**Background**

A maker of pedestal and rack servers needs a hot-swap power supply: a plug-in module that turns mains into the server's low DC voltage. Two modules share the load, so either can be changed while the server runs. Staff do this in crowded racks. We make power supplies, with our own press shop and board line. It is a mid-priced product, at 60,000 a year.

**Goals**

- Deliver 12 V at 60 A and 5 V standby at 2 A.
- Waste at most 130 W at full load.
- Hold the output for 12 ms after mains fails.
- Swap by hand, without tools. The release needs at most 25 N of thumb force, and must not work while the mains cord is fitted.
- Bear a 200 N pull on the grip, with finger room 17 mm deep and 50 mm wide.
- Show at the front whether the module is healthy.
- Weigh at most 2.5 kg.

**Constraints**

- Mains is 100 to 240 V, through a 10 A cord with an IEC 60320 C13 connector.
- The bay is 86 mm wide and 87 mm high inside. The body ends within 252 mm of the bay's front face; the grip end stands out at most 35 mm.
- The bay's roof has a catch window, 15 mm wide, from 9 to 20 mm behind the front face. Its centre is 14.5 mm right of the bay's centre, seen from the front.
- The server's socket takes a 1.6 mm board edge with two rows of 30 contacts at 2.54 mm, the 13th pair from the right being a key. The board's middle lies 6.8 mm above the bay's floor, and its edge 265 to 266 mm behind the front face.
- Air comes from inside the server at up to 35 °C and leaves at the grip end, at most 20 K warmer. Front openings are at most 5 mm wide.
- Safety follows IEC 62368-1, with at most 0.1 ohm from earth pin to case.
- The press shop stocks one sheet thickness for cases. Few people on the line hand-solder, so wires should plug in where there is room.

# The design

Positions are in mm: x runs back from the front of the case, y from its centre line (negative is the near side, right when seen from the front), z up from its underside.

**1. What the brief asks of the power path**

Output is 12 × 60 + 5 × 2 = 730 W. I budget 100 W of loss, so 830 W goes in: 8.3 A at 100 V if the current is kept sinusoidal. That needs a boost stage, which makes a 390 V bus. A resonant converter takes the bus down to 12 V.

Two 390 µF cans store the bus energy. From 390 V down to 330 V they give 0.5 × 780 µF × (390² − 330²) = 16.8 J, or about 22 ms at 760 W. At −20% capacitance that is still about 18 ms.

**2. Two decks, because one is too short**

The main board is 78 wide and 252.5 long. On it, the switch heat sink, transformer and output heat sinks occupy 151 mm of length (x 66 to 217). The mains filter, bridge and boost stage need another 175 mm (x 43 to 218). End to end on one board that is 326 mm, which the bay cannot hold.

The mains parts therefore go on an upper board, on six 40 mm posts. The 34 mm transformer fits between the decks. Above the upper board there are 35.8 mm to the cover, enough for 30 mm cans and heat sinks that reach 32.2 mm.

The main board runs on through the rear and is itself the plug. A separate connector would add 60 A joints. Its edge stands 14.5 mm beyond the case, with a 1.2 mm key slot and 1 mm lead-in chamfers.

**3. Air over the fins**

Carrying 100 W at a 15 K rise takes 100 / (1.2 × 1005 × 15) = 5.5 l/s. An 80 mm fan does not fit: only 77.4 mm lies between main board and cover. A 60 × 25 fan does, and its free flow of 38 CFM (18 l/s) leaves room for back pressure. It sits at the connector end and blows forwards; the upper board is cut out round it.

All five heat sinks are extrusions with fins along the air. The upper ones have 20 mm fins. On the lower deck the plates stand at y = ±19, so 20 mm fins would reach 44, through the wall at 41.5. Those get 14 mm fins. On the upper deck the cans and choke fill the near half and leave the air to the fins.

**4. A latch that the mains plug blocks**

A thumbscrew is slow and ignores the cord. A cam lever helps with a stiff connector, but 58 contacts at perhaps 1.5 N each need only 87 N, which a straight pull gives. I choose a leaf spring under the cover, with two teeth through slots into the bay's window.

- The leaf is 1 mm C45 steel at 48 HRC, tapering from 10 to 7 mm wide over its 22 mm of free bending length. A thumb force of 18 N, 65 mm out, bends it by about 0.145 rad. That drops the teeth, 20 mm from the middle of the bend, by 2.9 mm. Root stress is 18 × 65 / 1.67 = 700 MPa, against a tensile strength of about 1,600 at 48 HRC.
- The teeth stand 2.5 mm proud. With the module resting on the bay's floor, 1 mm of play above it leaves 1.5 mm of hold.
- The leaf stops on the front frame after 4.6 mm of travel there, when the teeth are below the cover's top. Above a plain leaf about 7 mm would then stand open, against the 5 allowed. So the thumb pad's moulding runs back over the leaf to a ridge across it, 2.3 mm high and 0.2 short of the cover. The ridge drops 4.4 when the latch is pressed, which opens 4.4 + 0.2 = 4.6 mm.
- The thumb pad hangs over the inlet. It moves about 2.6 times as far as the teeth, so the latch lets go after some 4 mm of pad travel. A rib under the pad lands on a fitted plug before that.
- Two tabs on the cover, 3.5 mm high, meet the bay's front face and set the depth.

**5. A grip for 200 N**

The handle is a U of channel section in green polycarbonate, with 3 mm walls. Taken as a bar simply supported over the 69 mm screw pitch, it sees 200 × 69 / 4 = 3,450 N·mm. On a section modulus of about 75 mm³ that is 46 MPa, against a yield of about 60. The room behind it is 19 mm deep. Each foot has an M3 screw and locknut, through the frame and the grille behind it.

**6. A case that opens at the side**

Two U-shaped shells would be the fewest pieces. But the lights' plug sits low on the main board at x = 21, with the inlet above and in front of it and the upper board starting at x = 28. Nobody could reach it from the top. So the base has a low near wall, and a separate side panel closes that side once mains and lights are plugged in. Cover, front frame and rear panel complete the box.

Everything is 1 mm steel. Laps step in by one sheet, so the skins lie flush at 85 mm wide. The 13 case screws are countersunk into extruded, tapped collars, which give four turns of M3.

The vents are in a separate grille, welded behind the frame. It doubles the steel under the handle's screws and stiffens the inlet's seat.

**7. Keeping mains off the case**

The main board's underside is 5 mm above the floor. A 0.5 mm polycarbonate film lies between and folds up beside the switch heat sink. A second film hangs under the cover round the upper deck's bridge, cans and most of its boost stage, from x 70 to 212. The inlet's earth lead goes to its own M4 stud on the frame.

**Making it at 60,000 a year**

- Base, cover, panels, frame, grille: progressive stamping. This asks for one thickness, 1 mm inside bend radii and slits at the ends of laps. The grille is plain steel, painted after spot-welding.
- Latch spring: stamped soft, then hardened, tempered and plated; bend radii are 1.5 mm.
- Handle and thumb pad: injection moulding, with 1° of draft. The pad is moulded over the spring's tongue, with the ridge in the same shot.
- Heat sinks: two extruded sections, sawn to length, drilled and tapped.
- Films: die-cut and folded.
- Boards: etched and plated, then soldered by machine. The link's upper plug sits under its board, where the posts leave 40 mm; without it, five more wires would be soldered by hand. Its header is soldered first, from above, while that face is bare, and a pallet shields it while the rest is soldered. The main board is to have four layers of 3 oz copper for the 60 A; these aren't in the model yet, and their heating must be worked out.
- Bought: semiconductors, wound parts, capacitors, fan and guard, inlet, lights, standoffs, posts and fasteners.

**Order of assembly**

1. Clinch six standoffs into the base and lay in the film.
2. Screw the semiconductors to their heat sinks; solder these and the wound parts to the boards.
3. Plug the link in under the upper board. Fit the main board, posts and upper board; plug the link's lower end into the main board.
4. Weld the grille into the frame and paint it. Fit earth stud, inlet, lights and handle. The inlet's three leads are soldered, because the mains plug on the upper board leaves no room for push-on terminals.
5. Fit the front; plug in mains and lights; fit the side panel.
6. Screw fan and guard to the rear panel, plug the fan in and slide the panel home.
7. Rivet the latch under the cover, stick in its film and close the case.

**Check against the brief**

| Target | Verdict |
|---|---|
| 12 V 60 A, 5 V 2 A | To be tested |
| Two modules share, live swap | Not shown: isolating transistors can part a failed module from the rail, but the sharing control must still be designed |
| Loss 130 W | Budget 100 W; to be tested |
| 10 A cord | 8.3 A at 100 V by the loss budget; to be tested |
| Hold-up 12 ms | About 18 ms with weak cans, if the converter regulates down to 330 V; to be tested |
| No tools, thumb force 25 N | No tools: met. About 18 N without any preload against the cover; to be tested |
| Cord out first | Works if the plug's body rises more than about 8 mm above the inlet's centre; test with the slimmest cords |
| 200 N pull | Handle's bar 46 MPa; its 3 mm feet still to be calculated; the frame's steel round the screws, and the latch if pulled while home, to be tested |
| Finger room 17 × 50 | Met: 19 deep, 53 wide at 17 deep |
| State at the front | Green and amber lights are wired to the main board; the supervisor circuit that drives them is still to be drawn |
| 2.5 kg | About 2 kg: 0.8 steel, 0.2 heat sinks, 1.0 boards and bought parts; to be weighed |
| Bay 86 × 87, body within 252 | Met: 85 × 86, rear face at 251.2 |
| Stands out 35 | Met: 29.8, at the thumb pad |
| Catch window | Met: the teeth catch 9.5 behind the front face |
| Socket | Nominally right: edge at 265.7, or 265.2 when pulled against the catch; board's middle at 6.8. That leaves 0.2 to 0.3 for the tolerances from cover to board, which must be added up before release |
| Air 20 K warmer at most | 15 K at 5.5 l/s; flow to be tested |
| Front openings 5 mm | Met: vents 3.7 across corners; 4.6 under the latch at rest, and 4.6 above its ridge when pressed |
| IEC 62368-1, earth 0.1 ohm | To be tested |
| One sheet thickness | Met: 1 mm |
| Little hand soldering | Partly met: mains, lights, fan and both ends of the link plug in; three inlet leads are soldered, for want of room. The link's upper plug costs a second soldering pass |
| Mid price | Not costed |

Weak spots that stay open: the handle's locknuts can be drawn only lightly, since the plastic feet carry the clamping force for good. Either a torque is found that outlasts creep, or the feet need steel sleeves. The module regulates its own rail without sensing at the server, so about 1% is lost on the way; the buyer has yet to say whether the server takes that. The upper heat sinks may run near 90 °C at 100 V in 35 °C air, which needs measuring.

design.py (build123d, millimetres) builds the pieces and their assembly, and ends with product, the parts list, where each made piece names the folder of its shop programs. Its other words: bodies: what moves as one, the first standing still; joins: how the copies of a body hold; joints: a tree, each at 0 in the pose drawn; stops: copies that meet at the end of a range; cables: drawn only; order: each copy with the way it comes from, and how far; show: about six seconds of the product at work; part_of: the larger machine; limbs: a latch, tab or flap that bends as part of its piece; yearly: how many are made in a year; spec: the ratings, loads, sizes and flows of such a product; tools: tool points with their payload. Part 1 of 2:

FILE: design.py
"""Hot-swap server power supply, 730 W. The handle end is the front, x = 0; the near side is -y."""
import math

from build123d import *

# Case
LENGTH, WIDTH, HEIGHT = 250, 85, 86
T, BEND_R = 1.0, 1.0  # sheet, inside radius of its bends
CORNER = T + BEND_R
SIDE = WIDTH / 2  # outside of the skins
INNER = SIDE - T  # outside of the flanges and laps behind them
LOW_SEAM, HIGH_SEAM, GAP = 14, 69.5, 0.3
JOGGLE_ANGLE, JOGGLE_HIGH = 30, 2.6  # a lap steps in by one sheet
RELIEF = 1.2  # slits at the ends of laps
LOW_LAP, HIGH_LAP, EAR = 20, 74.5, 5.5  # tops of the laps; metal round a tapped collar
NEAR_LAP_X, FAR_LAP_X, PANEL_LAP_X = (14, 229), (21, 232), (14, 224)
COVER_END, SKIRT_END = 248, 237.5
UPRIGHT_SEAM, PANEL_EAR_X, PANEL_EAR_Z = 224.8, 231, 25
REAR_BOTTOM, REAR_LIP, REAR_TAB_X, REAR_TAB_Z = 9, 4.5, 244, 4.5  # both edges keep clear of the board's 12 V copper
REAR_FLANGE, REAR_FAR_Z = 12, (13, 66)
LANCE_LENGTH, LANCE_STEP = 7.5, 2.3
COVER_LANCE, PANEL_LANCE = (130, 75.5, 4), (104.5, 20.7, 7)  # x, z, width
PILOT, PILOT_D = (231, 74), 2.5
SINK_D, SINK_HOLE = 5.6, 4.2  # countersinks for M3
COLLAR_HIGH = 1.1  # all that the sheet gives: four turns of M3

# Case screws, as (x, z) on a side
FRONT_X, SKIRT_Z, WAIST_Z = 6, 74.3, 19.5
SKIRT_FRONT, SKIRT_REAR = (FRONT_X, SKIRT_Z), (216, SKIRT_Z)
WALL_FRONT = [(FRONT_X, 62), (FRONT_X, WAIST_Z)]
PANEL_REAR, BASE_REAR = (223, WAIST_Z), (238, 9.5)
FAR_REAR = [(242.5, WAIST_Z), (242.5, 60)]
TOP_SCREW = (FRONT_X, 0, HEIGHT)

# Front
FACE = -T  # outside of the front frame
FLANGE_END, EARTH_FLANGE_END = 11, 19
LEDGE_Z, LEDGE_END, LEDGE_Y = 81, 6, -25.5
NOTCH_Y, NOTCH_Z = -6.2, 76.9  # the latch passes here, and stops on its floor
CORNER_GAP_Z, HOOK_SLOT_Z, HOOK_Z, HOOK_Y = (67, 70), (36, 51), (36.3, 45), -38.7
WINDOW = [(38, 81.5), (-4, 81.5), (-4, 52), (-13, 46), (-13, 38), (-28, 38), (-28, 19), (-38, 19),
          (-38, 5.5), (38, 5.5), (38, 20), (28, 20), (28, 39), (38, 39)]
VENT_AF, VENT_PITCH, VENT_TOP = 3.2, 4.2, 78.1
GRILLE_HALF, GRILLE_Y, GRILLE_Z = INNER - T - CORNER, -7.5, (2 * T + CORNER, HEIGHT - 2 * T - CORNER)
GRILLE_TOP_Y, GRILLE_FAR_Z = 3.5, (37, 52)  # its flanges keep clear of the collars, the earth lug and the nuts
GRILLE = [(GRILLE_HALF, GRILLE_Z[1]), (GRILLE_Y, GRILLE_Z[1]), (GRILLE_Y, 53), (-15, 47), (-15, 44.5), (-GRILLE_HALF, 44.5), (-GRILLE_HALF, GRILLE_Z[0]), (GRILLE_HALF, GRILLE_Z[0])]
INLET_Y, INLET_Z, INLET_CUT = -23, 64.5, (27.5, 20)  # IEC 60320 C14
EYE_DEEP, EYE_D = 20.5, 2  # eyes of its solder tabs
LIGHT_Y, LIGHT_Z, LIGHT_HOLE = (-20.5, -30), 48.8, 6.3
EARTH = (12.5, 66)  # (x, z) of the earth stud

# Handle
HANDLE_Z, HANDLE_WIDTH, HANDLE_HIGH, HANDLE_REACH = 29.5, 76, 17, 27
HANDLE_BAR, HANDLE_LEG, HANDLE_WALL, HANDLE_FOOT = 8, 9.5, 3, 3
HANDLE_R, HANDLE_INNER_R, HANDLE_EDGE, HANDLE_PITCH = 14, 5, 1.2, 69
DRAFT, SHUT_OFF = 1, 3  # the mould's halves shut on each other along the legs' inner edges
SLOPE = math.tan(math.radians(DRAFT))

# Latch
LATCH_T, LATCH_R, LATCH_Y, LATCH_WIDTH = 1.0, 1.5, -14.5, 10
LATCH_ROOT, LATCH_KNEE, LATCH_TOP = 68, 33, 82.5
FOOT_X, FOOT_WIDTH = 39.5, 24  # spreads the leaf's moment into the cover
SHOULDER_X, HEEL_X, HEEL_Y = (4, -2), 2, -24.5  # near and far; the heel meets the frame's notch
LATCH_STEP, TONGUE_TOP, TONGUE_WIDTH, TONGUE_END = -5.4, 80.5, 14, -19
RIVETS_X, RIVET_D = (42.5, 53), 2
TOOTH_PITCH, TOOTH_HIGH, TOOTH_X = 11, 2.5, (8.3, 10.5, 16)
SLOT_X, SLOT_WIDTH = (7, 17), 2
LATCH_SWING = 7.7  # degrees to the stop, where the teeth lie under the cover's top
STOP_WIDTH, STOP_HIGH, STOP_X = 7, 3.5, -2.2  # tabs that meet the cage
LIP_Y = (-39.3, -27)
PAD_AT, PAD_WIDTH, PAD_LENGTH, PAD_HIGH, PAD_BUMP = (-10.5, -26, 77.8), 20, 20.5, 5, 8.7
PAD_WALL, PAD_DIP = 2.2, 10
RIB_X, RIB_T, RIB_LOW = (-19.5, -6.5), 1.4, 1.1  # it lands on a fitted plug, so that the cord must come out first
ANCHOR_X, ANCHOR_PITCH, ANCHOR_D = -15.5, 6, 3  # holes in the tongue, which the pad fills
RIDGE_X, RIDGE_Y, RIDGE_T, RIDGE_TOP = 1, (-24, -10), 1.6, 84.8  # narrows the opening above the leaf when it is pressed
STRAP_Y, STRAP_T = (-23.5, -19.5), 1.4  # joins the ridge to the pad, along the top of the leaf

# Fan, 60 mm: holes 50 apart
FAN_Z, FAN_SIDE, FAN_DEEP, FAN_PITCH, FAN_BORE, FAN_HUB = 47, 60, 25, 50, 57, 31
FAN_FLANGE, FAN_STRUT, FAN_BLADES = 4, 3, 7
FAN_FLAT = 27  # straight sides of the eight-sided opening
GUARD_WIRE, GUARD_RINGS = 1.6, (7.8, 13.6, 19.4, 25.2)
FAN_X = LENGTH - T - GUARD_WIRE  # its inlet face
FAN_HOLES = [(a * FAN_PITCH / 2, b * FAN_PITCH / 2) for a in (-1, 1) for b in (-1, 1)]

# Boards
BOARD_T, BOARD_WIDTH, MAIN_Z, POST = 1.6, 78, 6, 40
MAIN_X, INPUT_X = (12, 264.5), (28, 246)
FINGER_PITCH, CONTACTS, KEY_AT = 2.54, 30, 12  # card edge for a socket of 2 x 30 contacts at 2.54, one pair given up to the key
CONTACT_Y = [(k - (CONTACTS - 1) / 2) * FINGER_PITCH for k in range(CONTACTS)]
KEY_WIDTH, KEY_DEEP, LEAD_IN = 1.2, 10, 1
FAN_BAY = (219.5, 61.5)  # start and width of the input board's cut-out round the fan
MAIN_TOP = MAIN_Z + BOARD_T
INPUT_Z = MAIN_TOP + POST
INPUT_TOP = INPUT_Z + BOARD_T
POST_Y = 34.5
POSTS = [(x, side * POST_Y) for pair in ((34, 34), (141, 154), (242, 242)) for x, side in zip(pair, (-1, 1))]
FILM_T, LINER_WALL_X, LINER_WALL_Z, HOOD_X, HOOD_Z = 0.5, (22, 128), 45, (70, 212), 50.5

# Heat sinks, extruded with short or long fins, and what they carry
SINK_FOOT, SINK_PLATE, SHORT_FIN, LONG_FIN, FIN_T, FIN_PITCH, FIN_FIRST, FINS = 2, 5, 14, 20, 1.4, 5, 6.5, 6
SINK_Y, UPPER_SINK_Y, DEVICE_Z, PAD_T, PIN_IN, PIN_D, PIN_DEEP = 19, 10, 19, 0.3, 2.5, 2.3, 5
BRIDGE_SINK, BOOST_SINK = (72, (-12,), LONG_FIN), (56, (-11, 11), LONG_FIN)  # length, seats, fins
SWITCH_SINK, OUTPUT_SINK = (48, (-11, 11), SHORT_FIN), (56, (-18, 0, 18), SHORT_FIN)
LEAD_Y, LEAD_HOLE, LEAD_END, PIN_END = -2.4, 1.6, -2.8, -3.8  # a sink's pins enter the board before the leads
TRANSISTOR_LEADS, DIODE_LEADS, BRIDGE_LEADS = (-5.45, 0, 5.45), (-5.45, 5.45), (-12.5, -2.5, 5, 12.5)  # TO-247, GBJ
BRIDGE_SINK_AT, BOOST_SINK_AT, SWITCH_SINK_AT = Pos(110, UPPER_SINK_Y), Pos(190, UPPER_SINK_Y), Pos(90, SINK_Y)
OUTPUT_SINKS_AT = [Pos(189, -SINK_Y) * Rot(0, 0, 180), Pos(189, SINK_Y)]
BRIDGE_AT = BRIDGE_SINK_AT * Pos(BRIDGE_SINK[1][0], 0)
BOOST_SWITCH_AT, BOOST_DIODE_AT = [BOOST_SINK_AT * Pos(x, -PAD_T) for x in BOOST_SINK[1]]
SWITCHES_AT = [SWITCH_SINK_AT * Pos(x, -PAD_T) for x in SWITCH_SINK[1]]
OUTPUT_SEATS = sorted((at * Pos(x, -PAD_T) for at in OUTPUT_SINKS_AT for x in OUTPUT_SINK[1]), key=lambda at: round(at.position.X))
RECTIFIERS_AT, ISOLATORS_AT = OUTPUT_SEATS[:4], OUTPUT_SEATS[4:]

# Wound parts and bulk capacitors: place, and pins as (x, y, hole)
TRANSFORMER_AT, TRANSFORMER_SIDE, TRANSFORMER_HIGH = Pos(137, 0), 42, 34
TRANSFORMER_PINS = [(-17, y, 1.5) for y in (-10, 10)] + [(17, 4 * k - 18, 2.3) for k in range(10)]
BOOST_CHOKE_AT, BOOST_CHOKE_D, BOOST_CHOKE_PINS = Pos(198, -19), 37, [(0, y, 1.8) for y in (-15, 15)]
FILTER_CHOKES_AT, FILTER_CHOKE_D = [Pos(55, y) * Rot(0, 0, 90) for y in (-2, 24)], 24
FILTER_CHOKE_PINS = [(x, y, 1.6) for y in (-9, 9) for x in (-5, 5)]
BULKS_AT, BULK_D, BULK_HIGH, BULK_PINS = [Pos(x, -18) for x in (123, 159.5)], 35, 30, [(0, y, 2) for y in (-5, 5)]

# Where wires land on the boards
PLUG_PITCH, PLUG_HOLE, PLUG_HIGH = 3.96, 1.7, 8  # JST VH for the mains, Molex KK 396 for the link
MAINS_PLUG, MAINS_PINS = (34.5, -19), [(0, k * PLUG_PITCH, PLUG_HOLE) for k in (-1, 1)]  # live, neutral
MAINS_PLUG_HIGH, MAINS_ARCHES = 16.5, (8, 11.5)  # the plug as mated; neutral crosses over live, under the latch
LINK_FROM, LINK_PLUG, LINK_Z = (92, -14), (34, 10), 30  # from a plug under the input board down to one on the main board, in free air
LINK_PINS = [(0, (k - 2.5) * PLUG_PITCH, PLUG_HOLE) for k in (0, 2, 3, 4, 5)]  # bus, return, bias, bus good, report
FAN_PLUG, LIGHT_PLUG, SMALL_PITCH, SMALL_HIGH = (228, 35), (21, -34), 2, 5  # JST PH

LOW = (Align.CENTER, Align.CENTER, Align.MIN)
HIGH = (Align.CENTER, Align.CENTER, Align.MAX)


# Sheet-metal features

def on_side(side, spots, y=SIDE):
    """Places on the near (-1) or far (1) side, with z pointing out of the case."""
    return [Plane((x, side * y, z), (-side, 0, 0), (0, side, 0)).location for x, z, *_ in spots]


def on_front(y, z, x=FACE):
    return Plane((x, y, z), (0, -1, 0), (-1, 0, 0)).location


def on_rear(y, z, x=LENGTH):
    return Plane((x, y, z), (0, 1, 0), (1, 0, 0)).location


def folded(axis, start, end, line, t=T, r=BEND_R):
    """Sheet bent along its middle line, running from start to end of the axis."""
    plane = {"x": Plane.YZ.offset(start), "y": Plane.XZ.offset(-end), "z": Plane.XY.offset(start)}[axis]
    here, *corners, tip = map(Vector, line)
    with BuildPart() as sheet:
        with BuildSketch(plane):
            with BuildLine():
                for corner, after in zip(corners, corners[1:] + [tip]):
                    way_in, way_out = (corner - here).normalized(), (after - corner).normalized()
                    setback = (r + t / 2) * math.tan(math.radians(way_in.get_angle(way_out)) / 2)
                    flat = Line(here, corner - way_in * setback)
                    here = corner + way_out * setback
                    TangentArc(flat @ 1, here, tangent=way_in)
                Line(here, tip)
            trace(line_width=t)
        extrude(amount=end - start, dir=plane.z_dir)
    return sheet.part


def block(x, y, z):
    """A box between two values on each axis."""
    return Solid.make_box(*(abs(b - a) for a, b in (x, y, z)), Plane((min(x), min(y), min(z))))


def lap(side, seam, top):
    """Middle line of a skin that steps in behind its neighbour at the seam."""
    way = math.copysign(1, top - seam)
    run = T / math.tan(math.radians(JOGGLE_ANGLE))
    start = seam - way * (JOGGLE_HIGH + run) / 2
    return [(side * (SIDE - T / 2), start), (side * (INNER - T / 2), start + way * run), (side * (INNER - T / 2), top)]


def slit(side, x, z):
    """Room cut through a side's skin and lap."""
    return block(x, (side * (SIDE + 1), side * (INNER - T - 0.1)), z)


def countersink(top=SINK_D, hole=SINK_HOLE):
    with BuildPart() as tool:
        Cone(hole / 2, top / 2, (top - hole) / 2, align=HIGH)
        Cylinder(hole / 2, T, align=HIGH)
    return tool.part


def with_forms(sheet, sinks=(), collars=(), lances=()):
    """Countersinks, extruded collars tapped M3, and lanced hooks."""
    with BuildPart() as piece:
        add(sheet)
        for at in sinks:
            add(at * countersink(), mode=Mode.SUBTRACT)
        for at in collars:
            with Locations(at):
                Cylinder((3 + T) / 2, T + COLLAR_HIGH, align=HIGH)
                Cylinder(3 / 2, T + COLLAR_HIGH, align=HIGH, mode=Mode.SUBTRACT)
        for at, width in lances:
            root, knee = LANCE_LENGTH / 2, T / 2 * math.tan(math.radians(22.5))
            tip = -root + (math.sqrt(2) - 1) * LANCE_STEP
            with Locations(at):
                Box(width, LANCE_LENGTH, T, align=HIGH, mode=Mode.SUBTRACT)
            with BuildSketch(Plane(at * Plane.YZ.location)):
                Polygon((root + knee, 0), (root - knee, 0), (root - LANCE_STEP - knee, -LANCE_STEP), (tip, -LANCE_STEP), (tip, -LANCE_STEP - T),
                        (root - LANCE_STEP + knee, -LANCE_STEP - T), (root + knee, -T), align=None)
            extrude(amount=width / 2, both=True)
    return piece.part


BASE_FORMS = dict(sinks=on_side(-1, [BASE_REAR]) + on_side(1, WALL_FRONT + FAR_REAR),
                  collars=on_side(-1, [PANEL_REAR], INNER) + on_side(1, [SKIRT_REAR], INNER))
COVER_FORMS = dict(sinks=on_side(-1, [SKIRT_FRONT, SKIRT_REAR]) + on_side(1, [SKIRT_FRONT, SKIRT_REAR]) + [Pos(TOP_SCREW)],
                   lances=[(on_side(side, [COVER_LANCE])[0], COVER_LANCE[2]) for side in (-1, 1)])
PANEL_FORMS = dict(sinks=on_side(-1, WALL_FRONT + [PANEL_REAR]), collars=on_side(-1, [SKIRT_REAR], INNER),
                   lances=[(on_side(-1, [PANEL_LANCE])[0], PANEL_LANCE[2])])
HANDLE_SEATS = [on_front(side * HANDLE_PITCH / 2, HANDLE_Z) for side in (-1, 1)]
FRAME_FORMS = dict(collars=[at for side in (-1, 1) for at in on_side(side, WALL_FRONT + [SKIRT_FRONT], INNER)] + [Pos(TOP_SCREW) * Pos(0, 0, -T)])
REAR_FORMS = dict(collars=on_side(-1, [BASE_REAR], INNER) + on_side(1, FAR_REAR, INNER))
RIVET_SEATS, RIVET_SINK = [Pos(x, LATCH_Y, HEIGHT) for x in RIVETS_X], (3.5, 2.1)
FAN_SEATS, FAN_SINK = [on_rear(y, FAN_Z + z) for y, z in FAN_HOLES], (6.9, 5.5)
SKIN = SIDE - T / 2  # middle of a side's skin


# Case

def make_base():
    near, far = (-SKIN, LOW_SEAM), (SKIN, HIGH_SEAM - GAP)
    near_lap, far_lap = lap(-1, LOW_SEAM, PANEL_REAR[1] + EAR)[::-1], lap(1, HIGH_SEAM - GAP, SKIRT_Z + EAR)
    floor = [(-SKIN, T / 2), (SKIN, T / 2)]
    steps = [0, NEAR_LAP_X[0], FAR_LAP_X[0], NEAR_LAP_X[1], FAR_LAP_X[1], COVER_END]
    walls = [([near], [far]), (near_lap, [far]), (near_lap, far_lap), ([near], far_lap), ([near], [far])]
    with BuildPart() as base:
        for start, end, (a, b) in zip(steps, steps[1:], walls):
            add(folded("x", start, end, a + floor + b))
        add(folded("y", CORNER + RELIEF - SIDE, SIDE - CORNER - RELIEF, [(COVER_END - 5, T / 2), (LENGTH - T / 2, T / 2), (LENGTH - T / 2, REAR_LIP)]))  # narrows the slot under the board
        for side, (start, end), seam, top, ear in ((-1, NEAR_LAP_X, LOW_SEAM, LOW_LAP, PANEL_REAR), (1, FAR_LAP_X, HIGH_SEAM - GAP, HIGH_LAP, SKIRT_REAR)):
            add(slit(side, (start, ear[0] - EAR), (top, HEIGHT)), mode=Mode.SUBTRACT)
            for x in ((start - RELIEF, start), (end, end + RELIEF)):
                add(slit(side, x, (seam - JOGGLE_HIGH - T / 2, seam)), mode=Mode.SUBTRACT)
        with Locations(*POSTS):
            Cylinder(4.2 / 2, T, align=LOW, mode=Mode.SUBTRACT)  # for clinched M3 standoffs
    return with_forms(base.part, **BASE_FORMS)


SLANT = [(SKIRT_END, HIGH_SEAM), (COVER_END - 1, HEIGHT - CORNER - 1)]  # end of the near skirt


def make_cover():
    top = HEIGHT - T / 2
    with BuildPart() as cover:
        add(folded("x", 0, COVER_END, [(-SKIN, HIGH_SEAM), (-SKIN, top), (SKIN, top), (SKIN, HIGH_SEAM)]))
        with BuildSketch(Plane.XZ.offset(INNER)):
            Polygon(SLANT[0], (LENGTH, HIGH_SEAM), (LENGTH, SLANT[1][1]), SLANT[1], align=None)
        extrude(amount=T, mode=Mode.SUBTRACT)
        add(block((0, CORNER + 1), (CORNER - SIDE, LIP_Y[1] + 2), (HEIGHT - T, HEIGHT)), mode=Mode.SUBTRACT)
        add(folded("y", *LIP_Y, [(5, top), (T / 2, top), (T / 2, LEDGE_Z + GAP)]))
        for y in (LATCH_Y - TOOTH_PITCH / 2, LATCH_Y + TOOTH_PITCH / 2):
            add(folded("y", y - STOP_WIDTH / 2, y + STOP_WIDTH / 2, [(2, top), (STOP_X + T / 2, top), (STOP_X + T / 2, HEIGHT + STOP_HIGH)]))
            add(block(SLOT_X, (y - SLOT_WIDTH / 2, y + SLOT_WIDTH / 2), (HEIGHT - T, HEIGHT)), mode=Mode.SUBTRACT)
        fillet(cover.edges().filter_by(Axis.X).group_by(Axis.Z)[-1], 1.2)
        with Locations(*on_side(-1, [PILOT])):
            Cylinder(PILOT_D / 2, T, align=HIGH, mode=Mode.SUBTRACT)
        with Locations(*RIVET_SEATS):
            add(countersink(*RIVET_SINK), mode=Mode.SUBTRACT)
    return with_forms(cover.part, **COVER_FORMS)


def make_side_panel():
    start, end = PANEL_LAP_X
    bottom, top, skin = LOW_SEAM + GAP, HIGH_SEAM - GAP, (-SIDE, -INNER)
    with BuildPart() as panel:
        add(folded("x", start, end, [(-SKIN, bottom)] + lap(-1, top, SKIRT_Z + EAR)))
        add(block((0, start), skin, (bottom, top)))
        add(block((end, PANEL_EAR_X), skin, (bottom, PANEL_EAR_Z)))
        add(slit(-1, (start, SKIRT_REAR[0] - EAR), (HIGH_LAP, HEIGHT)), mode=Mode.SUBTRACT)
        add(slit(-1, (start - RELIEF, start), (top - JOGGLE_HIGH - T / 2, top)), mode=Mode.SUBTRACT)
        add(slit(-1, (0, CORNER - T / 2), (HOOK_Z[0] - RELIEF, HOOK_Z[1] + RELIEF)), mode=Mode.SUBTRACT)
        add(folded("z", *HOOK_Z, [(4, -SKIN), (FACE + T / 2, -SKIN), (FACE + T / 2, HOOK_Y)]))  # hooks round the frame's corner
    return with_forms(panel.part, **PANEL_FORMS)

def make_front_frame():
    x, half = FACE + T / 2, INNER - CORNER
    bottom, top = T + CORNER, HEIGHT - T - CORNER
    with BuildPart() as frame:
        with BuildSketch(Plane.YZ.offset(FACE)):
            Polygon((-half, bottom), (half, bottom), (half, top), (NOTCH_Y, top), (NOTCH_Y, NOTCH_Z), (LEDGE_Y, NOTCH_Z),
                    (LEDGE_Y, LEDGE_Z - CORNER), (-half, LEDGE_Z - CORNER), align=None)
        extrude(amount=T)
        for side, end, high in ((-1, FLANGE_END, LEDGE_Z - CORNER), (1, EARTH_FLANGE_END, top)):
            add(folded("z", bottom, high, [(x, side * (half - 1)), (x, side * (INNER - T / 2)), (end, side * (INNER - T / 2))]))
        add(folded("y", -half, half, [(x, bottom + 1), (x, 1.5 * T), (FLANGE_END, 1.5 * T)]))
        add(folded("y", NOTCH_Y, half, [(x, top - 1), (x, HEIGHT - 1.5 * T), (FLANGE_END, HEIGHT - 1.5 * T)]))
        add(folded("y", -half, LEDGE_Y, [(x, LEDGE_Z - 3), (x, LEDGE_Z - T / 2), (LEDGE_END, LEDGE_Z - T / 2)]))
        add(block((FACE, FLANGE_END), (-SIDE, HOOK_Y), CORNER_GAP_Z), mode=Mode.SUBTRACT)
        add(block((FACE, CORNER), (-SIDE, HOOK_Y + GAP), HOOK_SLOT_Z), mode=Mode.SUBTRACT)
        with BuildSketch(Plane.YZ.offset(FACE)) as openings:
            Polygon(*WINDOW, align=None)
            fillet(openings.vertices(), 2)
            with Locations((INLET_Y, INLET_Z)):
                RectangleRounded(*INLET_CUT, 1.5)
            with Locations(*[(y, LIGHT_Z) for y in LIGHT_Y]):
                Circle(LIGHT_HOLE / 2)
            with Locations((-HANDLE_PITCH / 2, HANDLE_Z), (HANDLE_PITCH / 2, HANDLE_Z)):
                Circle(3.4 / 2)
        extrude(amount=T, mode=Mode.SUBTRACT)
        with Locations(*on_side(1, [EARTH], INNER)):
            Cylinder(4 / 2, T, align=HIGH, mode=Mode.SUBTRACT)  # for the clinched M4 earth stud
    return with_forms(frame.part, **FRAME_FORMS)


def make_grille():
    """Spot-welded into the frame by three flanges and along the inlet's seat, which it stiffens. The welds earth it."""
    window, rim, rise = Face(Wire.make_polygon(WINDOW)), Wire.make_polygon(GRILLE), VENT_PITCH * math.sqrt(3) / 2
    spots = [((column + row % 2 / 2) * VENT_PITCH - T, VENT_TOP - row * rise) for row in range(20) for column in range(-9, 9)]
    vent = extrude(Plane.YZ * RegularPolygon(VENT_AF / 2, 6, major_radius=False, rotation=30), T)
    vents = [Pos(0, *spot) * vent for spot in spots if window.is_inside(spot) and rim.distance_to(spot) > VENT_AF]
    x, top, bottom, far = T / 2, HEIGHT - 2.5 * T, 2.5 * T, INNER - 1.5 * T
    with BuildPart() as grille:
        with BuildSketch(Plane.YZ):
            Polygon(*GRILLE, align=None)
        extrude(amount=T)
        add(folded("y", GRILLE_TOP_Y, GRILLE_HALF, [(x, GRILLE_Z[1] - 1), (x, top), (FLANGE_END, top)]))
        add(folded("y", -GRILLE_HALF, GRILLE_HALF, [(x, GRILLE_Z[0] + 1), (x, bottom), (FLANGE_END, bottom)]))
        add(folded("z", *GRILLE_FAR_Z, [(x, GRILLE_HALF - 1), (x, far), (FLANGE_END, far)]))
        with Locations(*HANDLE_SEATS):
            Cylinder(3.4 / 2, 2 * T, align=HIGH, mode=Mode.SUBTRACT)
    return grille.part - vents


def make_rear_panel():
    x, top, bottom = LENGTH - T / 2, HEIGHT - T - CORNER, LOW_SEAM + GAP
    near, far, front = CORNER - SIDE, INNER - CORNER, PANEL_EAR_X + GAP
    a, b = FAN_BORE / 2, FAN_FLAT / 2
    with BuildPart() as panel:
        add(block((LENGTH - T, LENGTH), (near, far), (REAR_BOTTOM, top)))
        add(folded("y", near + 1, far, [(x, top - 1), (x, HEIGHT - 1.5 * T), (LENGTH - REAR_FLANGE, HEIGHT - 1.5 * T)]))
        add(folded("z", *REAR_FAR_Z, [(x, far - 1), (x, INNER - T / 2), (LENGTH - REAR_FLANGE, INNER - T / 2)]))
        add(folded("z", bottom, SLANT[1][1] - GAP, [(x, near + 1), (x, -SKIN), (UPRIGHT_SEAM, -SKIN)]))
        with BuildSketch(Plane.XZ.offset(INNER)):
            Polygon((UPRIGHT_SEAM, HIGH_SEAM - GAP), *[(x + GAP, z - GAP) for x, z in SLANT], (UPRIGHT_SEAM, SLANT[1][1] - GAP), align=None)
        extrude(amount=T, mode=Mode.SUBTRACT)
        add(slit(-1, (UPRIGHT_SEAM, front), (bottom, PANEL_EAR_Z + GAP)), mode=Mode.SUBTRACT)
        add(slit(-1, (front, REAR_TAB_X + RELIEF), (bottom, bottom + JOGGLE_HIGH + T / 2)), mode=Mode.SUBTRACT)
        add(folded("x", front, REAR_TAB_X, [(-SKIN, WAIST_Z)] + lap(-1, bottom, REAR_TAB_Z)))
        with BuildSketch(Plane(on_rear(0, FAN_Z))) as opening:
            Polygon((a, b), (b, a), (-b, a), (-a, b), (-a, -b), (-b, -a), (b, -a), (a, -b), align=None)
            fillet(opening.vertices(), 3)
        extrude(amount=-T, mode=Mode.SUBTRACT)
        with Locations(*FAN_SEATS):
            add(countersink(*FAN_SINK), mode=Mode.SUBTRACT)
    return with_forms(panel.part, **REAR_FORMS)


def make_liner():
    # Insulating film under the main board, folded up beside its mains side
    floor, wall = T + FILM_T / 2, INNER - FILM_T / 2
    with BuildPart() as liner:
        with BuildSketch(Plane.XY.offset(T)):
            with Locations(((MAIN_X[0] + COVER_END) / 2, 0)):
                RectangleRounded(COVER_END - MAIN_X[0], BOARD_WIDTH, 2)
        extrude(amount=FILM_T)
        add(folded("x", *LINER_WALL_X, [(POST_Y, floor), (wall, floor), (wall, LINER_WALL_Z)], FILM_T, FILM_T))
        with Locations(*POSTS):
            Cylinder(5 / 2, T + FILM_T, align=LOW, mode=Mode.SUBTRACT)
    return liner.part


def make_hood():
    # Insulating film between the input board's parts and the cover, its lances and both walls
    wall, roof = (BOARD_WIDTH - FILM_T) / 2, HEIGHT - T - FILM_T / 2
    return folded("x", *HOOD_X, [(-wall, HOOD_Z), (-wall, roof), (wall, roof), (wall, HOOD_Z)], FILM_T, FILM_T)


# Handle and latch

def handle_opening(grow=0):
    """The room for the fingers, grown all round."""
    half, deep = HANDLE_WIDTH / 2 - HANDLE_LEG + grow, HANDLE_REACH - HANDLE_BAR + grow
    lean = deep * math.tan(math.radians(SHUT_OFF))
    with BuildPart() as room:
        with BuildSketch() as plan:
            Polygon((0, -half), (0, half), (-deep, half - lean), (-deep, lean - half), align=None)
            fillet(plan.vertices().group_by(Axis.X)[0], HANDLE_INNER_R + grow)
        extrude(amount=HANDLE_HIGH, both=True)
    return room.part


def make_handle():
    """A U of channel section; its feet stand on x = 0."""
    half, high, lean = HANDLE_WIDTH / 2, HANDLE_HIGH / 2, HANDLE_REACH * SLOPE
    groove = high - lean - HANDLE_WALL
    with BuildPart() as channel:
        with BuildSketch(Plane.XZ):
            Polygon((-HANDLE_FOOT, lean - groove), (-HANDLE_FOOT, groove - lean), (-HANDLE_REACH - 1, groove), (-HANDLE_REACH - 1, -groove), align=None)
        extrude(amount=HANDLE_WIDTH, both=True)
        add(handle_opening(HANDLE_WALL), mode=Mode.SUBTRACT)
        fillet([edge for edge in channel.edges() if edge.center().X > -HANDLE_REACH and abs(edge.center().Y) < HANDLE_WIDTH and abs(edge.center().Z) > 1], 1)
    with BuildPart() as handle:
        with BuildSketch() as plan:
            Polygon((0, -half), (0, half), (-HANDLE_REACH, half - lean), (-HANDLE_REACH, lean - half), align=None)
            fillet(plan.vertices().group_by(Axis.X)[0], HANDLE_R)
        extrude(amount=high, both=True)
        with BuildSketch(Plane.XZ):
            Polygon((0, -high), (0, high), (-HANDLE_REACH, high - lean), (-HANDLE_REACH, lean - high), align=None)
        extrude(amount=HANDLE_WIDTH, both=True, mode=Mode.INTERSECT)
        add(handle_opening(), mode=Mode.SUBTRACT)
        fillet([edge for edge in handle.edges() if edge.center().X < -0.1 and abs(edge.center().Z) > groove], HANDLE_EDGE)
        add(channel.part, mode=Mode.SUBTRACT)
        with Locations(*[on_front(side * HANDLE_PITCH / 2, 0, 0) for side in (-1, 1)]):
            Cylinder(3.4 / 2, HANDLE_FOOT, align=LOW, mode=Mode.SUBTRACT)
    return handle.part


LEAF_Z, TONGUE_Z, ROOT_Z = (z - LATCH_T / 2 for z in (LATCH_TOP, TONGUE_TOP, HEIGHT - T))
LATCH_LINE = [(LATCH_ROOT, ROOT_Z), (LATCH_KNEE + (ROOT_Z - LEAF_Z) / math.tan(math.radians(JOGGLE_ANGLE)), ROOT_Z), (LATCH_KNEE, LEAF_Z),
              (LATCH_STEP, LEAF_Z), (LATCH_STEP - (LEAF_Z - TONGUE_Z), TONGUE_Z), (TONGUE_END, TONGUE_Z)]


def make_latch_spring():
    """A leaf riveted under the cover, tapered to bend evenly. Two teeth stand through the cover, and the shoulders before them stop on it."""
    catch, crest, toe = TOOTH_X
    web, root, roof = TOOTH_PITCH / 2 - LATCH_T / 2 - LATCH_R, LATCH_WIDTH / 2, HEIGHT - T
    left, right, neck = PAD_AT[1] - TONGUE_WIDTH / 2, PAD_AT[1] + TONGUE_WIDTH / 2, PAD_AT[1] - TONGUE_WIDTH / 4
    before, buried = PAD_AT[0] + RELIEF, PAD_AT[0] - 1.5
    edge = [(LATCH_ROOT, FOOT_WIDTH / 2), (FOOT_X, FOOT_WIDTH / 2), (FOOT_X, root), (toe + RELIEF, web)]
    with BuildPart() as teeth:
        for side, start in zip((-1, 1), SHOULDER_X):  # the far shoulder runs on as a rib, to bear the thumb
            y = LATCH_Y + side * TOOTH_PITCH / 2
            add(folded("x", start, toe, [(LATCH_Y + side, LEAF_Z), (y, LEAF_Z), (y, HEIGHT + 3)], LATCH_T, LATCH_R))
        with BuildSketch(Plane.XZ) as outline:
            Polygon((LATCH_STEP, TONGUE_Z), (toe, TONGUE_Z), (toe, HEIGHT - GAP), (crest, HEIGHT + TOOTH_HIGH), (catch, HEIGHT + TOOTH_HIGH), (catch, roof), (LATCH_STEP, roof), align=None)
            for x, radius in ((crest, 0.5), (catch, 0.2)):
                fillet(outline.vertices().sort_by_distance((x, HEIGHT + TOOTH_HIGH))[0], radius)
        extrude(amount=WIDTH, mode=Mode.INTERSECT)
    with BuildPart() as spring:
        add(folded("y", -SIDE, 0, LATCH_LINE, LATCH_T, LATCH_R))
        with BuildSketch() as plan:
            Polygon(*[(x, LATCH_Y + y) for x, y in edge], (before, LATCH_Y + web), (before, right), (TONGUE_END, right), (TONGUE_END, left), (buried, left),
                    (buried, neck), (LATCH_STEP + 1, neck), (FACE - 1, HEEL_Y), (HEEL_X, HEEL_Y), (HEEL_X, LATCH_Y - web), *[(x, LATCH_Y - y) for x, y in edge[::-1]], align=None)
            for corner in ((before, right), (HEEL_X, LATCH_Y - web), (FOOT_X, LATCH_Y - root), (FOOT_X, LATCH_Y + root)):
                fillet(plan.vertices().sort_by_distance(corner)[0], RELIEF)
            with Locations(*[(x, LATCH_Y) for x in RIVETS_X]):
                Circle(RIVET_SINK[1] / 2, mode=Mode.SUBTRACT)
            with Locations(*[(ANCHOR_X, PAD_AT[1] + side * ANCHOR_PITCH / 2) for side in (-1, 1)]):
                Circle(ANCHOR_D / 2, mode=Mode.SUBTRACT)
        extrude(amount=HEIGHT, dir=(0, 0, 1), mode=Mode.INTERSECT)
        add(teeth.part)
    return spring.part


def pad_hollow():
    # Cores out the thumb rest from below
    tip, dip = -PAD_LENGTH, -PAD_DIP
    with BuildPart() as hollow:
        with BuildSketch():
            with Locations(((tip + PAD_WALL + dip) / 2, 0)):
                Rectangle(dip - tip - PAD_WALL, PAD_WIDTH - 2 * PAD_WALL)
        extrude(amount=PAD_BUMP, taper=DRAFT)
        with BuildSketch(Plane.XZ):
            Polygon((tip, 0), (dip, 0), (dip, PAD_HIGH - PAD_WALL), (dip - 5.5, PAD_BUMP - 2.6), (tip, PAD_BUMP - 2.6), align=None)
        extrude(amount=PAD_WIDTH, both=True, mode=Mode.INTERSECT)
        fillet([edge for edge in hollow.edges() if edge.center().Z > 0], 0.8)
    return hollow.part


def make_thumb_pad():
    """Moulded over the latch's tongue. Its back is on x = 0 and its underside on z = 0."""
    tip, dip, parting = -PAD_LENGTH, -PAD_DIP, TONGUE_Z - PAD_AT[2]
    with BuildPart() as pad:
        for amount in (PAD_BUMP, -parting):
            with BuildSketch(Plane.XY.offset(parting)):
                with Locations((tip / 2, 0)):
                    RectangleRounded(PAD_LENGTH, PAD_WIDTH, 1.5)
            extrude(amount=amount, taper=DRAFT)
        add(pad_hollow(), mode=Mode.SUBTRACT)
        with BuildSketch(Plane.XY.offset(-RIB_LOW)):
            with Locations((sum(RIB_X) / 2, 0)):
                SlotOverall(RIB_X[1] - RIB_X[0], RIB_T)
        extrude(amount=PAD_BUMP, taper=-DRAFT)
        fillet(pad.edges(Select.NEW), 0.5)
        with BuildPart(mode=Mode.INTERSECT) as crown:
            with BuildSketch(Plane.XZ) as profile:
                Polygon((0.1, -2), (0.1, PAD_HIGH), (dip + 0.5, PAD_HIGH), (dip - 5.5, PAD_BUMP), (tip - 0.1, PAD_BUMP), (tip - 0.1, -2), align=None)
                for corner, radius in (((dip, PAD_HIGH), 10), ((dip - 5.5, PAD_BUMP), 4), ((tip, PAD_BUMP), 3.5)):
                    fillet(profile.vertices().sort_by_distance(corner)[0], radius)
            extrude(amount=PAD_WIDTH / 2 + 0.1, both=True)
            fillet([edge for edge in crown.edges() if edge.center().Z > 0], 1.2)
        with BuildSketch(Plane.XY.offset(LEAF_Z - PAD_AT[2])):
            with Locations((RIDGE_X - PAD_AT[0], sum(RIDGE_Y) / 2 - PAD_AT[1])):
                Rectangle(RIDGE_T, RIDGE_Y[1] - RIDGE_Y[0])
        extrude(amount=RIDGE_TOP - LEAF_Z, taper=DRAFT)
        strap = [(x, z + LATCH_T) for x, z in [(RIDGE_X, LEAF_Z), *LATCH_LINE[3:5], (PAD_AT[0] - 2, TONGUE_Z)]]
        add(Pos(-Vector(PAD_AT)) * folded("y", *STRAP_Y, strap, STRAP_T))
        add(Pos(-Vector(PAD_AT)) * make_latch_spring(), mode=Mode.SUBTRACT)
    return pad.part


# Heat sinks and boards

def sink_section(fin):
    """The plate's face lies on y = 0, the board's top on z = 0."""
    middles = [FIN_FIRST + k * FIN_PITCH for k in range(FINS)]
    tip = SINK_PLATE + fin
    fins = [corner for z in middles for corner in ((SINK_PLATE, z - FIN_T / 2), (tip, z - FIN_T / 2), (tip, z + FIN_T / 2), (SINK_PLATE, z + FIN_T / 2))]
    with BuildSketch() as section:
        Polygon((0, SINK_FOOT), (SINK_PLATE, SINK_FOOT), *fins[:-1], (0, fins[-1][1]), align=None)
        fillet(section.vertices(), 0.5)
    return section.sketch


def sink_pins(sink):
    return [Pos(side * (sink[0] / 2 - PIN_IN), SINK_PLATE / 2) for side in (-1, 1)]


def make_sink(sink):
    length, seats, fin = sink
    with BuildPart() as bar:
        with BuildSketch(Plane.YZ):
            add(sink_section(fin))
        extrude(amount=length / 2, both=True)
        with Locations(*on_side(-1, [(x, DEVICE_Z) for x in seats], 0)):
            Cylinder(3 / 2, SINK_PLATE, align=HIGH, mode=Mode.SUBTRACT)  # tapped M3
        with Locations(*[at * Pos(0, 0, SINK_FOOT) for at in sink_pins(sink)]):
            Cylinder(PIN_D / 2, PIN_DEEP + 1, align=LOW, mode=Mode.SUBTRACT)
    return bar.part


def make_bridge_sink():
    return make_sink(BRIDGE_SINK)


def make_boost_sink():
    return make_sink(BOOST_SINK)


def make_switch_sink():
    return make_sink(SWITCH_SINK)


def make_output_sink():
    return make_sink(OUTPUT_SINK)


def lead_pins(leads):
    return [(x, LEAD_Y, LEAD_HOLE) for x in leads]


INPUT_PINS_AT = [BRIDGE_SINK_AT * at for at in sink_pins(BRIDGE_SINK)] + [BOOST_SINK_AT * at for at in sink_pins(BOOST_SINK)]
MAIN_PINS_AT = [SWITCH_SINK_AT * at for at in sink_pins(SWITCH_SINK)] + [place * at for place in OUTPUT_SINKS_AT for at in sink_pins(OUTPUT_SINK)]
SINK_PIN = [(0, 0, PIN_D)]


def make_board(outline, parts):
    with BuildPart() as board:
        with BuildSketch():
            add(outline)
            with Locations(*POSTS):
                Circle(3.2 / 2, mode=Mode.SUBTRACT)
            for places, pins in parts:
                for x, y, hole in pins:
                    with Locations(*[(at * Pos(x, y)).position for at in places]):
                        Circle(hole / 2, mode=Mode.SUBTRACT)
        extrude(amount=BOARD_T)
    return board.part


def make_main_board():
    """Resonant converter, standby supply, supervisor and card edge."""
    with BuildSketch() as outline:
        with Locations((sum(MAIN_X) / 2, 0)):
            Rectangle(MAIN_X[1] - MAIN_X[0], BOARD_WIDTH)
        with Locations((MAIN_X[1], CONTACT_Y[KEY_AT])):
            SlotOverall(2 * KEY_DEEP, KEY_WIDTH, mode=Mode.SUBTRACT)
        chamfer(outline.vertices().group_by(Axis.X)[-1], LEAD_IN)
        with Locations((BASE_REAR[0], -INNER)):
            Circle(3.5, mode=Mode.SUBTRACT)  # clears the tip of a case screw
    return make_board(outline.sketch, [(SWITCHES_AT + OUTPUT_SEATS, lead_pins(TRANSISTOR_LEADS)), (MAIN_PINS_AT, SINK_PIN),
                                       ([TRANSFORMER_AT], TRANSFORMER_PINS), ([Pos(LINK_PLUG)], LINK_PINS)])

def make_input_board():
    # Fuse, inrush limiter, mains filter, bridge, power-factor stage, bulk store and mains monitor
    with BuildSketch() as outline:
        with Locations((sum(INPUT_X) / 2, 0)):
            Rectangle(INPUT_X[1] - INPUT_X[0], BOARD_WIDTH)
        with Locations((INPUT_X[1], 0)):
            RectangleRounded(2 * (INPUT_X[1] - FAN_BAY[0]), FAN_BAY[1], 2, mode=Mode.SUBTRACT)
    return make_board(outline.sketch, [([BRIDGE_AT], lead_pins(BRIDGE_LEADS)), ([BOOST_SWITCH_AT], lead_pins(TRANSISTOR_LEADS)), ([BOOST_DIODE_AT], lead_pins(DIODE_LEADS)),
                                       (INPUT_PINS_AT, SINK_PIN), ([BOOST_CHOKE_AT], BOOST_CHOKE_PINS), (FILTER_CHOKES_AT, FILTER_CHOKE_PINS),
                                       (BULKS_AT, BULK_PINS), ([Pos(MAINS_PLUG)], MAINS_PINS), ([Pos(LINK_FROM)], LINK_PINS)])


# Bought parts on the boards; z = 0 is the board's top

def wire_pins(pins, top, end=LEAD_END):
    return [Solid.make_cylinder(hole / 2 - 0.15, top - end, Plane((x, y, end))) for x, y, hole in pins]


def make_device(leads=TRANSISTOR_LEADS, width=15.9, z=(4, 25)):
    """TO-247 package; its back is on y = 0."""
    with BuildPart() as device:
        add(block((-width / 2, width / 2), (-5, 0), z))
        with Locations(*on_side(-1, [(0, DEVICE_Z)], 0)):
            Cylinder(3.6 / 2, 5, align=LOW, mode=Mode.SUBTRACT)
        with Locations(*[(x, LEAD_Y, LEAD_END) for x in leads]):
            Box(1.2, 0.6, z[0] - LEAD_END, align=LOW)
    return device.part


def make_thermal_pad():
    with BuildPart() as pad:
        add(block((-8.8, 8.8), (0, PAD_T), (SINK_FOOT + 0.5, 27)))
        with Locations(*on_side(1, [(0, DEVICE_Z)], 0)):
            Cylinder(3.2 / 2, PAD_T, align=LOW, mode=Mode.SUBTRACT)
    return pad.part


def make_sink_pin():
    with BuildPart() as pin:
        add(wire_pins(SINK_PIN, 0, PIN_END))
        chamfer(pin.edges().sort_by(Axis.Z)[0], 0.5)
        Cylinder((PIN_D + 0.1) / 2, SINK_FOOT + PIN_DEEP, align=LOW)  # a knurl, 2.5 over its crests
        Cylinder(3.2 / 2, SINK_FOOT, align=LOW)
    return pin.part


def make_transformer_core():
    with BuildPart() as core:
        with Locations((0, 0, TRANSFORMER_HIGH / 2 + 1)):
            Box(TRANSFORMER_SIDE, TRANSFORMER_SIDE, 20)  # two E 42/21/20 halves, without their middle leg
            Box(30, 30, 20, mode=Mode.SUBTRACT)
    return core.part


def make_transformer_coil():
    middle = TRANSFORMER_HIGH / 2 + 1
    with BuildPart() as coil:
        with BuildSketch(Plane.YZ):
            with Locations((0, middle)):
                RectangleRounded(30, TRANSFORMER_HIGH - 2, 7)
        extrude(amount=15, both=True)
        with Locations((-17, 0), (17, 0)):
            Box(6, TRANSFORMER_SIDE - 2, middle - 10, align=LOW)  # the bobbin's pin rails
        add(wire_pins(TRANSFORMER_PINS, 1))
    return coil.part


def make_boost_choke():
    with BuildPart() as choke:
        with BuildSketch(Plane.XZ):
            with Locations((BOOST_CHOKE_D / 2 - 6, 15)):
                RectangleRounded(12, 28, 4)  # wound on two stacked rings of 33
        revolve(axis=Axis.Z)
        Cylinder(BOOST_CHOKE_D / 2 - 2, 1.5, align=LOW)  # keeps the winding off the board's copper
        add(wire_pins(BOOST_CHOKE_PINS, 1))
    return choke.part


def make_filter_choke():
    with BuildPart() as choke:
        with BuildSketch(Plane.XY.offset(FILTER_CHOKE_D / 2 + 1.5)):
            with Locations((0, FILTER_CHOKE_D / 2 - 3.5)):
                RectangleRounded(13, 7, 2.5)
        revolve(axis=Axis((0, 0, FILTER_CHOKE_D / 2 + 1.5), (1, 0, 0)))
        Box(14, FILTER_CHOKE_D - 2, 2.5, align=LOW)
        add(wire_pins(FILTER_CHOKE_PINS, 1))
    return choke.part


def make_bulk_capacitor():
    with BuildPart() as can:
        Cylinder(BULK_D / 2, BULK_HIGH, align=LOW)
        fillet(can.edges().filter_by(GeomType.CIRCLE), 1)
        add(wire_pins(BULK_PINS, 1))
    return can.part


# Other bought parts

def make_inlet():
    """IEC 60320 C14: the earth pin is 3 longer and makes first."""
    with BuildPart() as inlet:
        with BuildSketch():
            RectangleRounded(31, 24, 2)
        extrude(amount=3)
        chamfer(inlet.faces().sort_by(Axis.Z)[-1].edges(), 0.5)
        with BuildSketch():
            RectangleRounded(INLET_CUT[0] - 0.3, INLET_CUT[1] - 0.3, 2)
        extrude(amount=-16)
        with BuildSketch(Plane.XY.offset(3)):
            Polygon((-12.2, -8.2), (12.2, -8.2), (12.2, 3.2), (7.2, 8.2), (-7.2, 8.2), (-12.2, 3.2), align=None)
        extrude(amount=-17, mode=Mode.SUBTRACT)
        for x, y, length in ((-7, -2, 12.5), (7, -2, 12.5), (0, 2, 15.5)):
            with Locations((x, y, -14)):
                Box(2, 4, length, align=LOW)
                Box(0.8, 6.3, 10, align=HIGH)
            with Locations((x, y, -EYE_DEEP)):
                Cylinder(EYE_D / 2, 1, rotation=(0, 90, 0), mode=Mode.SUBTRACT)
        for side in (-1, 1):  # snaps
            with BuildSketch(Plane.XZ):
                Polygon(*[(side * (INLET_CUT[0] / 2 + out), -T - back) for out, back in ((-0.5, 0.05), (0.7, 0.05), (-0.5, 7))], align=None)
            extrude(amount=4, both=True)
    return inlet.part


def make_light_holder():
    bore, hole = 2.5, LIGHT_HOLE / 2
    with BuildPart() as holder:
        with BuildSketch(Plane.XZ):
            Polygon((bore, 0.5), (hole + 0.4, 0.5), (hole + 0.4, 0), (hole - 0.05, 0), (hole - 0.05, -T - 0.05), (hole + 0.35, -T - 0.05), (hole - 0.1, -3.6), (bore, -3.6), align=None)
        revolve(axis=Axis.Z)
    return holder.part


def make_light():
    with BuildPart() as light:
        with Locations((0, 0, -4.6)):
            Cylinder(5 / 2, 8.6, align=LOW)
            fillet(light.edges().sort_by(Axis.Z)[-1], 2.45)
            Cylinder(5.8 / 2, 1, align=LOW)
            with Locations((-1.27, 0), (1.27, 0)):
                Box(0.5, 0.5, 4, align=HIGH)
    return light.part


def make_fan_frame():
    """Its inlet face is on z = 0; the air leaves towards -z."""
    with BuildPart() as frame:
        with BuildSketch(Plane.XY.offset(-FAN_DEEP), Plane.XY.offset(-FAN_FLANGE)):
            RectangleRounded(FAN_SIDE, FAN_SIDE, 4)
        extrude(amount=FAN_FLANGE)
        Cylinder(FAN_SIDE / 2 - 0.2, FAN_DEEP, align=HIGH)
        Cylinder(FAN_BORE / 2, FAN_DEEP, align=HIGH, mode=Mode.SUBTRACT)
        with Locations((0, 0, -FAN_DEEP)):
            Cylinder(FAN_HUB / 2, FAN_STRUT, align=LOW)
            with PolarLocations((FAN_BORE + FAN_HUB) / 4, 3):
                Box((FAN_BORE - FAN_HUB) / 2 + 1.5, 3.8, FAN_STRUT, align=LOW)
        with Locations(*FAN_HOLES):
            Cylinder(9.6 / 2, FAN_DEEP, align=HIGH)
            Cylinder(4.3 / 2, FAN_DEEP, align=HIGH, mode=Mode.SUBTRACT)
    return frame.part


def make_fan_rotor():
    low, high, tip = FAN_STRUT + 0.4 - FAN_DEEP, -0.5, FAN_BORE / 2 - 0.8
    middle = (low + high) / 2
    with BuildPart() as blade:
        for r, lean in ((FAN_HUB / 2 - 0.6, 48), (tip + 2, 28)):
            c, s = math.cos(math.radians(lean)), math.sin(math.radians(lean))
            half = 0.45 * (high - low) / s
            with BuildSketch(Plane((r, 0, middle), (0, c, s), (1, 0, 0))):
                with BuildLine():
                    ThreePointArc((-half, 0), (0, half * 0.14 + 0.9), (half, 0))
                    ThreePointArc((half, 0), (0, half * 0.14), (-half, 0))
                make_face()
        loft()
        with Locations((0, 0, middle)):
            Cylinder(tip, high - low, mode=Mode.INTERSECT)
    with BuildPart() as rotor:
        with Locations((0, 0, middle)):
            Cylinder(FAN_HUB / 2, high - low)
        fillet(rotor.edges().group_by(Axis.Z)[-1], 1.2)
        with PolarLocations(0, FAN_BLADES):
            add(blade.part)
    return rotor.part


def make_fan_guard():
    """Four rings under two V-shaped wires, whose eyes lie on z = 0."""
    r, eye = GUARD_WIRE / 2, 3.4
    ring_z, leg_z, corner = r + 1, r + 2.2, FAN_PITCH / math.sqrt(2)
    leg = [(corner - eye, r), (29, r), (26.4, leg_z)]  # distance from the axis, height
    with BuildPart() as vee:
        with BuildLine() as wire:
            FilletPolyline(*[(d, 0, z) for d, z in leg], (0, 0, leg_z), *[(0, d, z) for d, z in leg[::-1]], radius=[1.2, 1.2, 5, 1.2, 1.2])
        with BuildSketch(Plane.YZ.offset(leg[0][0])):
            with Locations((0, r)):
                Circle(r - 0.1)
        sweep(path=wire.wire())
        with BuildSketch():
            with Locations((corner, 0), (0, corner)):
                Circle(eye + r)
                Circle(eye - r, mode=Mode.SUBTRACT)
        extrude(amount=GUARD_WIRE)  # flattened eyes
    with BuildPart() as guard:
        with Locations((0, 0, ring_z)):
            for radius in GUARD_RINGS:
                Torus(radius, r)
        with PolarLocations(0, 2, start_angle=-45):
            add(vee.part)
    return guard.part


def cross_recess(span, deep):
    with BuildPart() as recess:
        Box(span, span / 4, deep, align=HIGH)
        Box(span / 4, span, deep, align=HIGH)
        Cone(span / 5, span / 2, deep, align=HIGH, mode=Mode.INTERSECT)
    return recess.part


def make_flat_screw(d, length, head, under):
    """Countersunk, with the head undercut for thin sheet."""
    with BuildPart() as screw:
        Cone(under / 2, head / 2, (head - under) / 2, align=HIGH)
        Cylinder(d / 2, length, align=HIGH)
        add(cross_recess(head * 0.55, 1.5), mode=Mode.SUBTRACT)
    return screw.part


def make_pan_screw(length):
    """ISO 7045 M3."""
    with BuildPart() as screw:
        Cylinder(5.6 / 2, 2.4, align=LOW)
        fillet(screw.edges().sort_by(Axis.Z)[-1], 1.3)
        Cylinder(3 / 2, length, align=HIGH)
        add(Pos(0, 0, 2.4) * cross_recess(3, 1.6), mode=Mode.SUBTRACT)
    return screw.part


def make_lock_nut():
    """ISO 10511 M3."""
    with BuildPart() as nut:
        with BuildSketch():
            RegularPolygon(5.5 / 2, 6, major_radius=False)
        extrude(amount=2.4)
        Cylinder(5.2 / 2, 4, align=LOW)
        Cylinder(3 / 2, 4, align=LOW, mode=Mode.SUBTRACT)
    return nut.part


def make_rivet():
    head, under = RIVET_SINK
    with BuildPart() as rivet:
        Cone(under / 2, head / 2, (head - under) / 2, align=HIGH)
        Cylinder(RIVET_D / 2, T + LATCH_T, align=HIGH)
        with Locations((0, 0, -T - LATCH_T)):
            Cylinder(head / 2, 0.8, align=HIGH)
    return rivet.part


def make_standoff():
    with BuildPart() as standoff:
        Cylinder(4.2 / 2, MAIN_Z, align=LOW)
        Cylinder(3 / 2, MAIN_Z, align=LOW, mode=Mode.SUBTRACT)
    return standoff.part


def make_post():
    with BuildPart() as post:
        with BuildSketch():
            RegularPolygon(5.5 / 2, 6, major_radius=False)
        extrude(amount=POST)
        Cylinder(3 / 2, 6, align=HIGH)
        with Locations((0, 0, POST)):
            Cylinder(3 / 2, 6, align=HIGH, mode=Mode.SUBTRACT)
    return post.part


def make_earth_stud():
    with BuildPart() as stud:
        Cylinder(4 / 2, 10, align=LOW)
    return stud.part


def make_earth_lug():
    with BuildPart() as lug:
        Cylinder(8.5 / 2, 0.8, align=LOW)
        add(block((-1.7, 1.7), (-8, 0), (0, 0.8)))
        with Locations(Pos(0, -7, 2) * Rot(90, 0, 0)):
            Cylinder(4 / 2, 5, align=LOW)
            Cylinder(2.4 / 2, 5, align=LOW, mode=Mode.SUBTRACT)
        Cylinder(4.3 / 2, 0.8, align=LOW, mode=Mode.SUBTRACT)
    return lug.part


def make_earth_nut():
    with BuildPart() as nut:
        with BuildSketch():
            RegularPolygon(7 / 2, 6, major_radius=False)
        extrude(amount=4.6)
        Cylinder(10 / 2, 0.8, align=LOW)  # serrated flange
        Cylinder(4 / 2, 4.6, align=LOW, mode=Mode.SUBTRACT)
    return nut.part


MAIN, INPUT = Pos(0, 0, MAIN_TOP), Pos(0, 0, INPUT_TOP)
FAN_AT, INLET_AT = on_rear(0, FAN_Z, FAN_X), on_front(INLET_Y, INLET_Z)
LIGHTS_AT = [on_front(y, LIGHT_Z) for y in LIGHT_Y]
EARTH_AT = Plane((EARTH[0], INNER, EARTH[1]), (1, 0, 0), (0, -1, 0)).location
PADDED = [INPUT * BOOST_SWITCH_AT, INPUT * BOOST_DIODE_AT] + [MAIN * at for at in SWITCHES_AT + OUTPUT_SEATS]
DEVICE_SEAT = on_side(-1, [(0, DEVICE_Z)], 5)[0]
CASE_SEATS = BASE_FORMS["sinks"] + PANEL_FORMS["sinks"] + COVER_FORMS["sinks"]

if __name__ == "__main__":
    device, thermal_pad, sink_pin, output_sink, filter_choke = make_device(), make_thermal_pad(), make_sink_pin(), make_output_sink(), make_filter_choke()
    light, holder, rivet, standoff, post, bulk_capacitor = make_light(), make_light_holder(), make_rivet(), make_standoff(), make_post(), make_bulk_capacitor()
    case_screw, fan_screw = make_flat_screw(3, 4, SINK_D, SINK_HOLE), make_flat_screw(5, 12, *FAN_SINK)
    short_screw, long_screw, lock_nut = make_pan_screw(6), make_pan_screw(10), make_lock_nut()
    assembly = Compound(children=[
        Location() * make_base(),  # Base-1
        Location() * make_cover(),  # Cover-1
        Location() * make_side_panel(),  # Side panel-1
        Location() * make_front_frame(),  # Front frame-1
        Location() * make_grille(),  # Grille-1
        Location() * make_rear_panel(),  # Rear panel-1
        Location() * make_liner(),  # Liner-1
        Location() * make_hood(),  # Hood-1
        Pos(FACE, 0, HANDLE_Z) * make_handle(),  # Handle-1
        Location() * make_latch_spring(),  # Latch spring-1
        Pos(PAD_AT) * make_thumb_pad(),  # Thumb pad-1
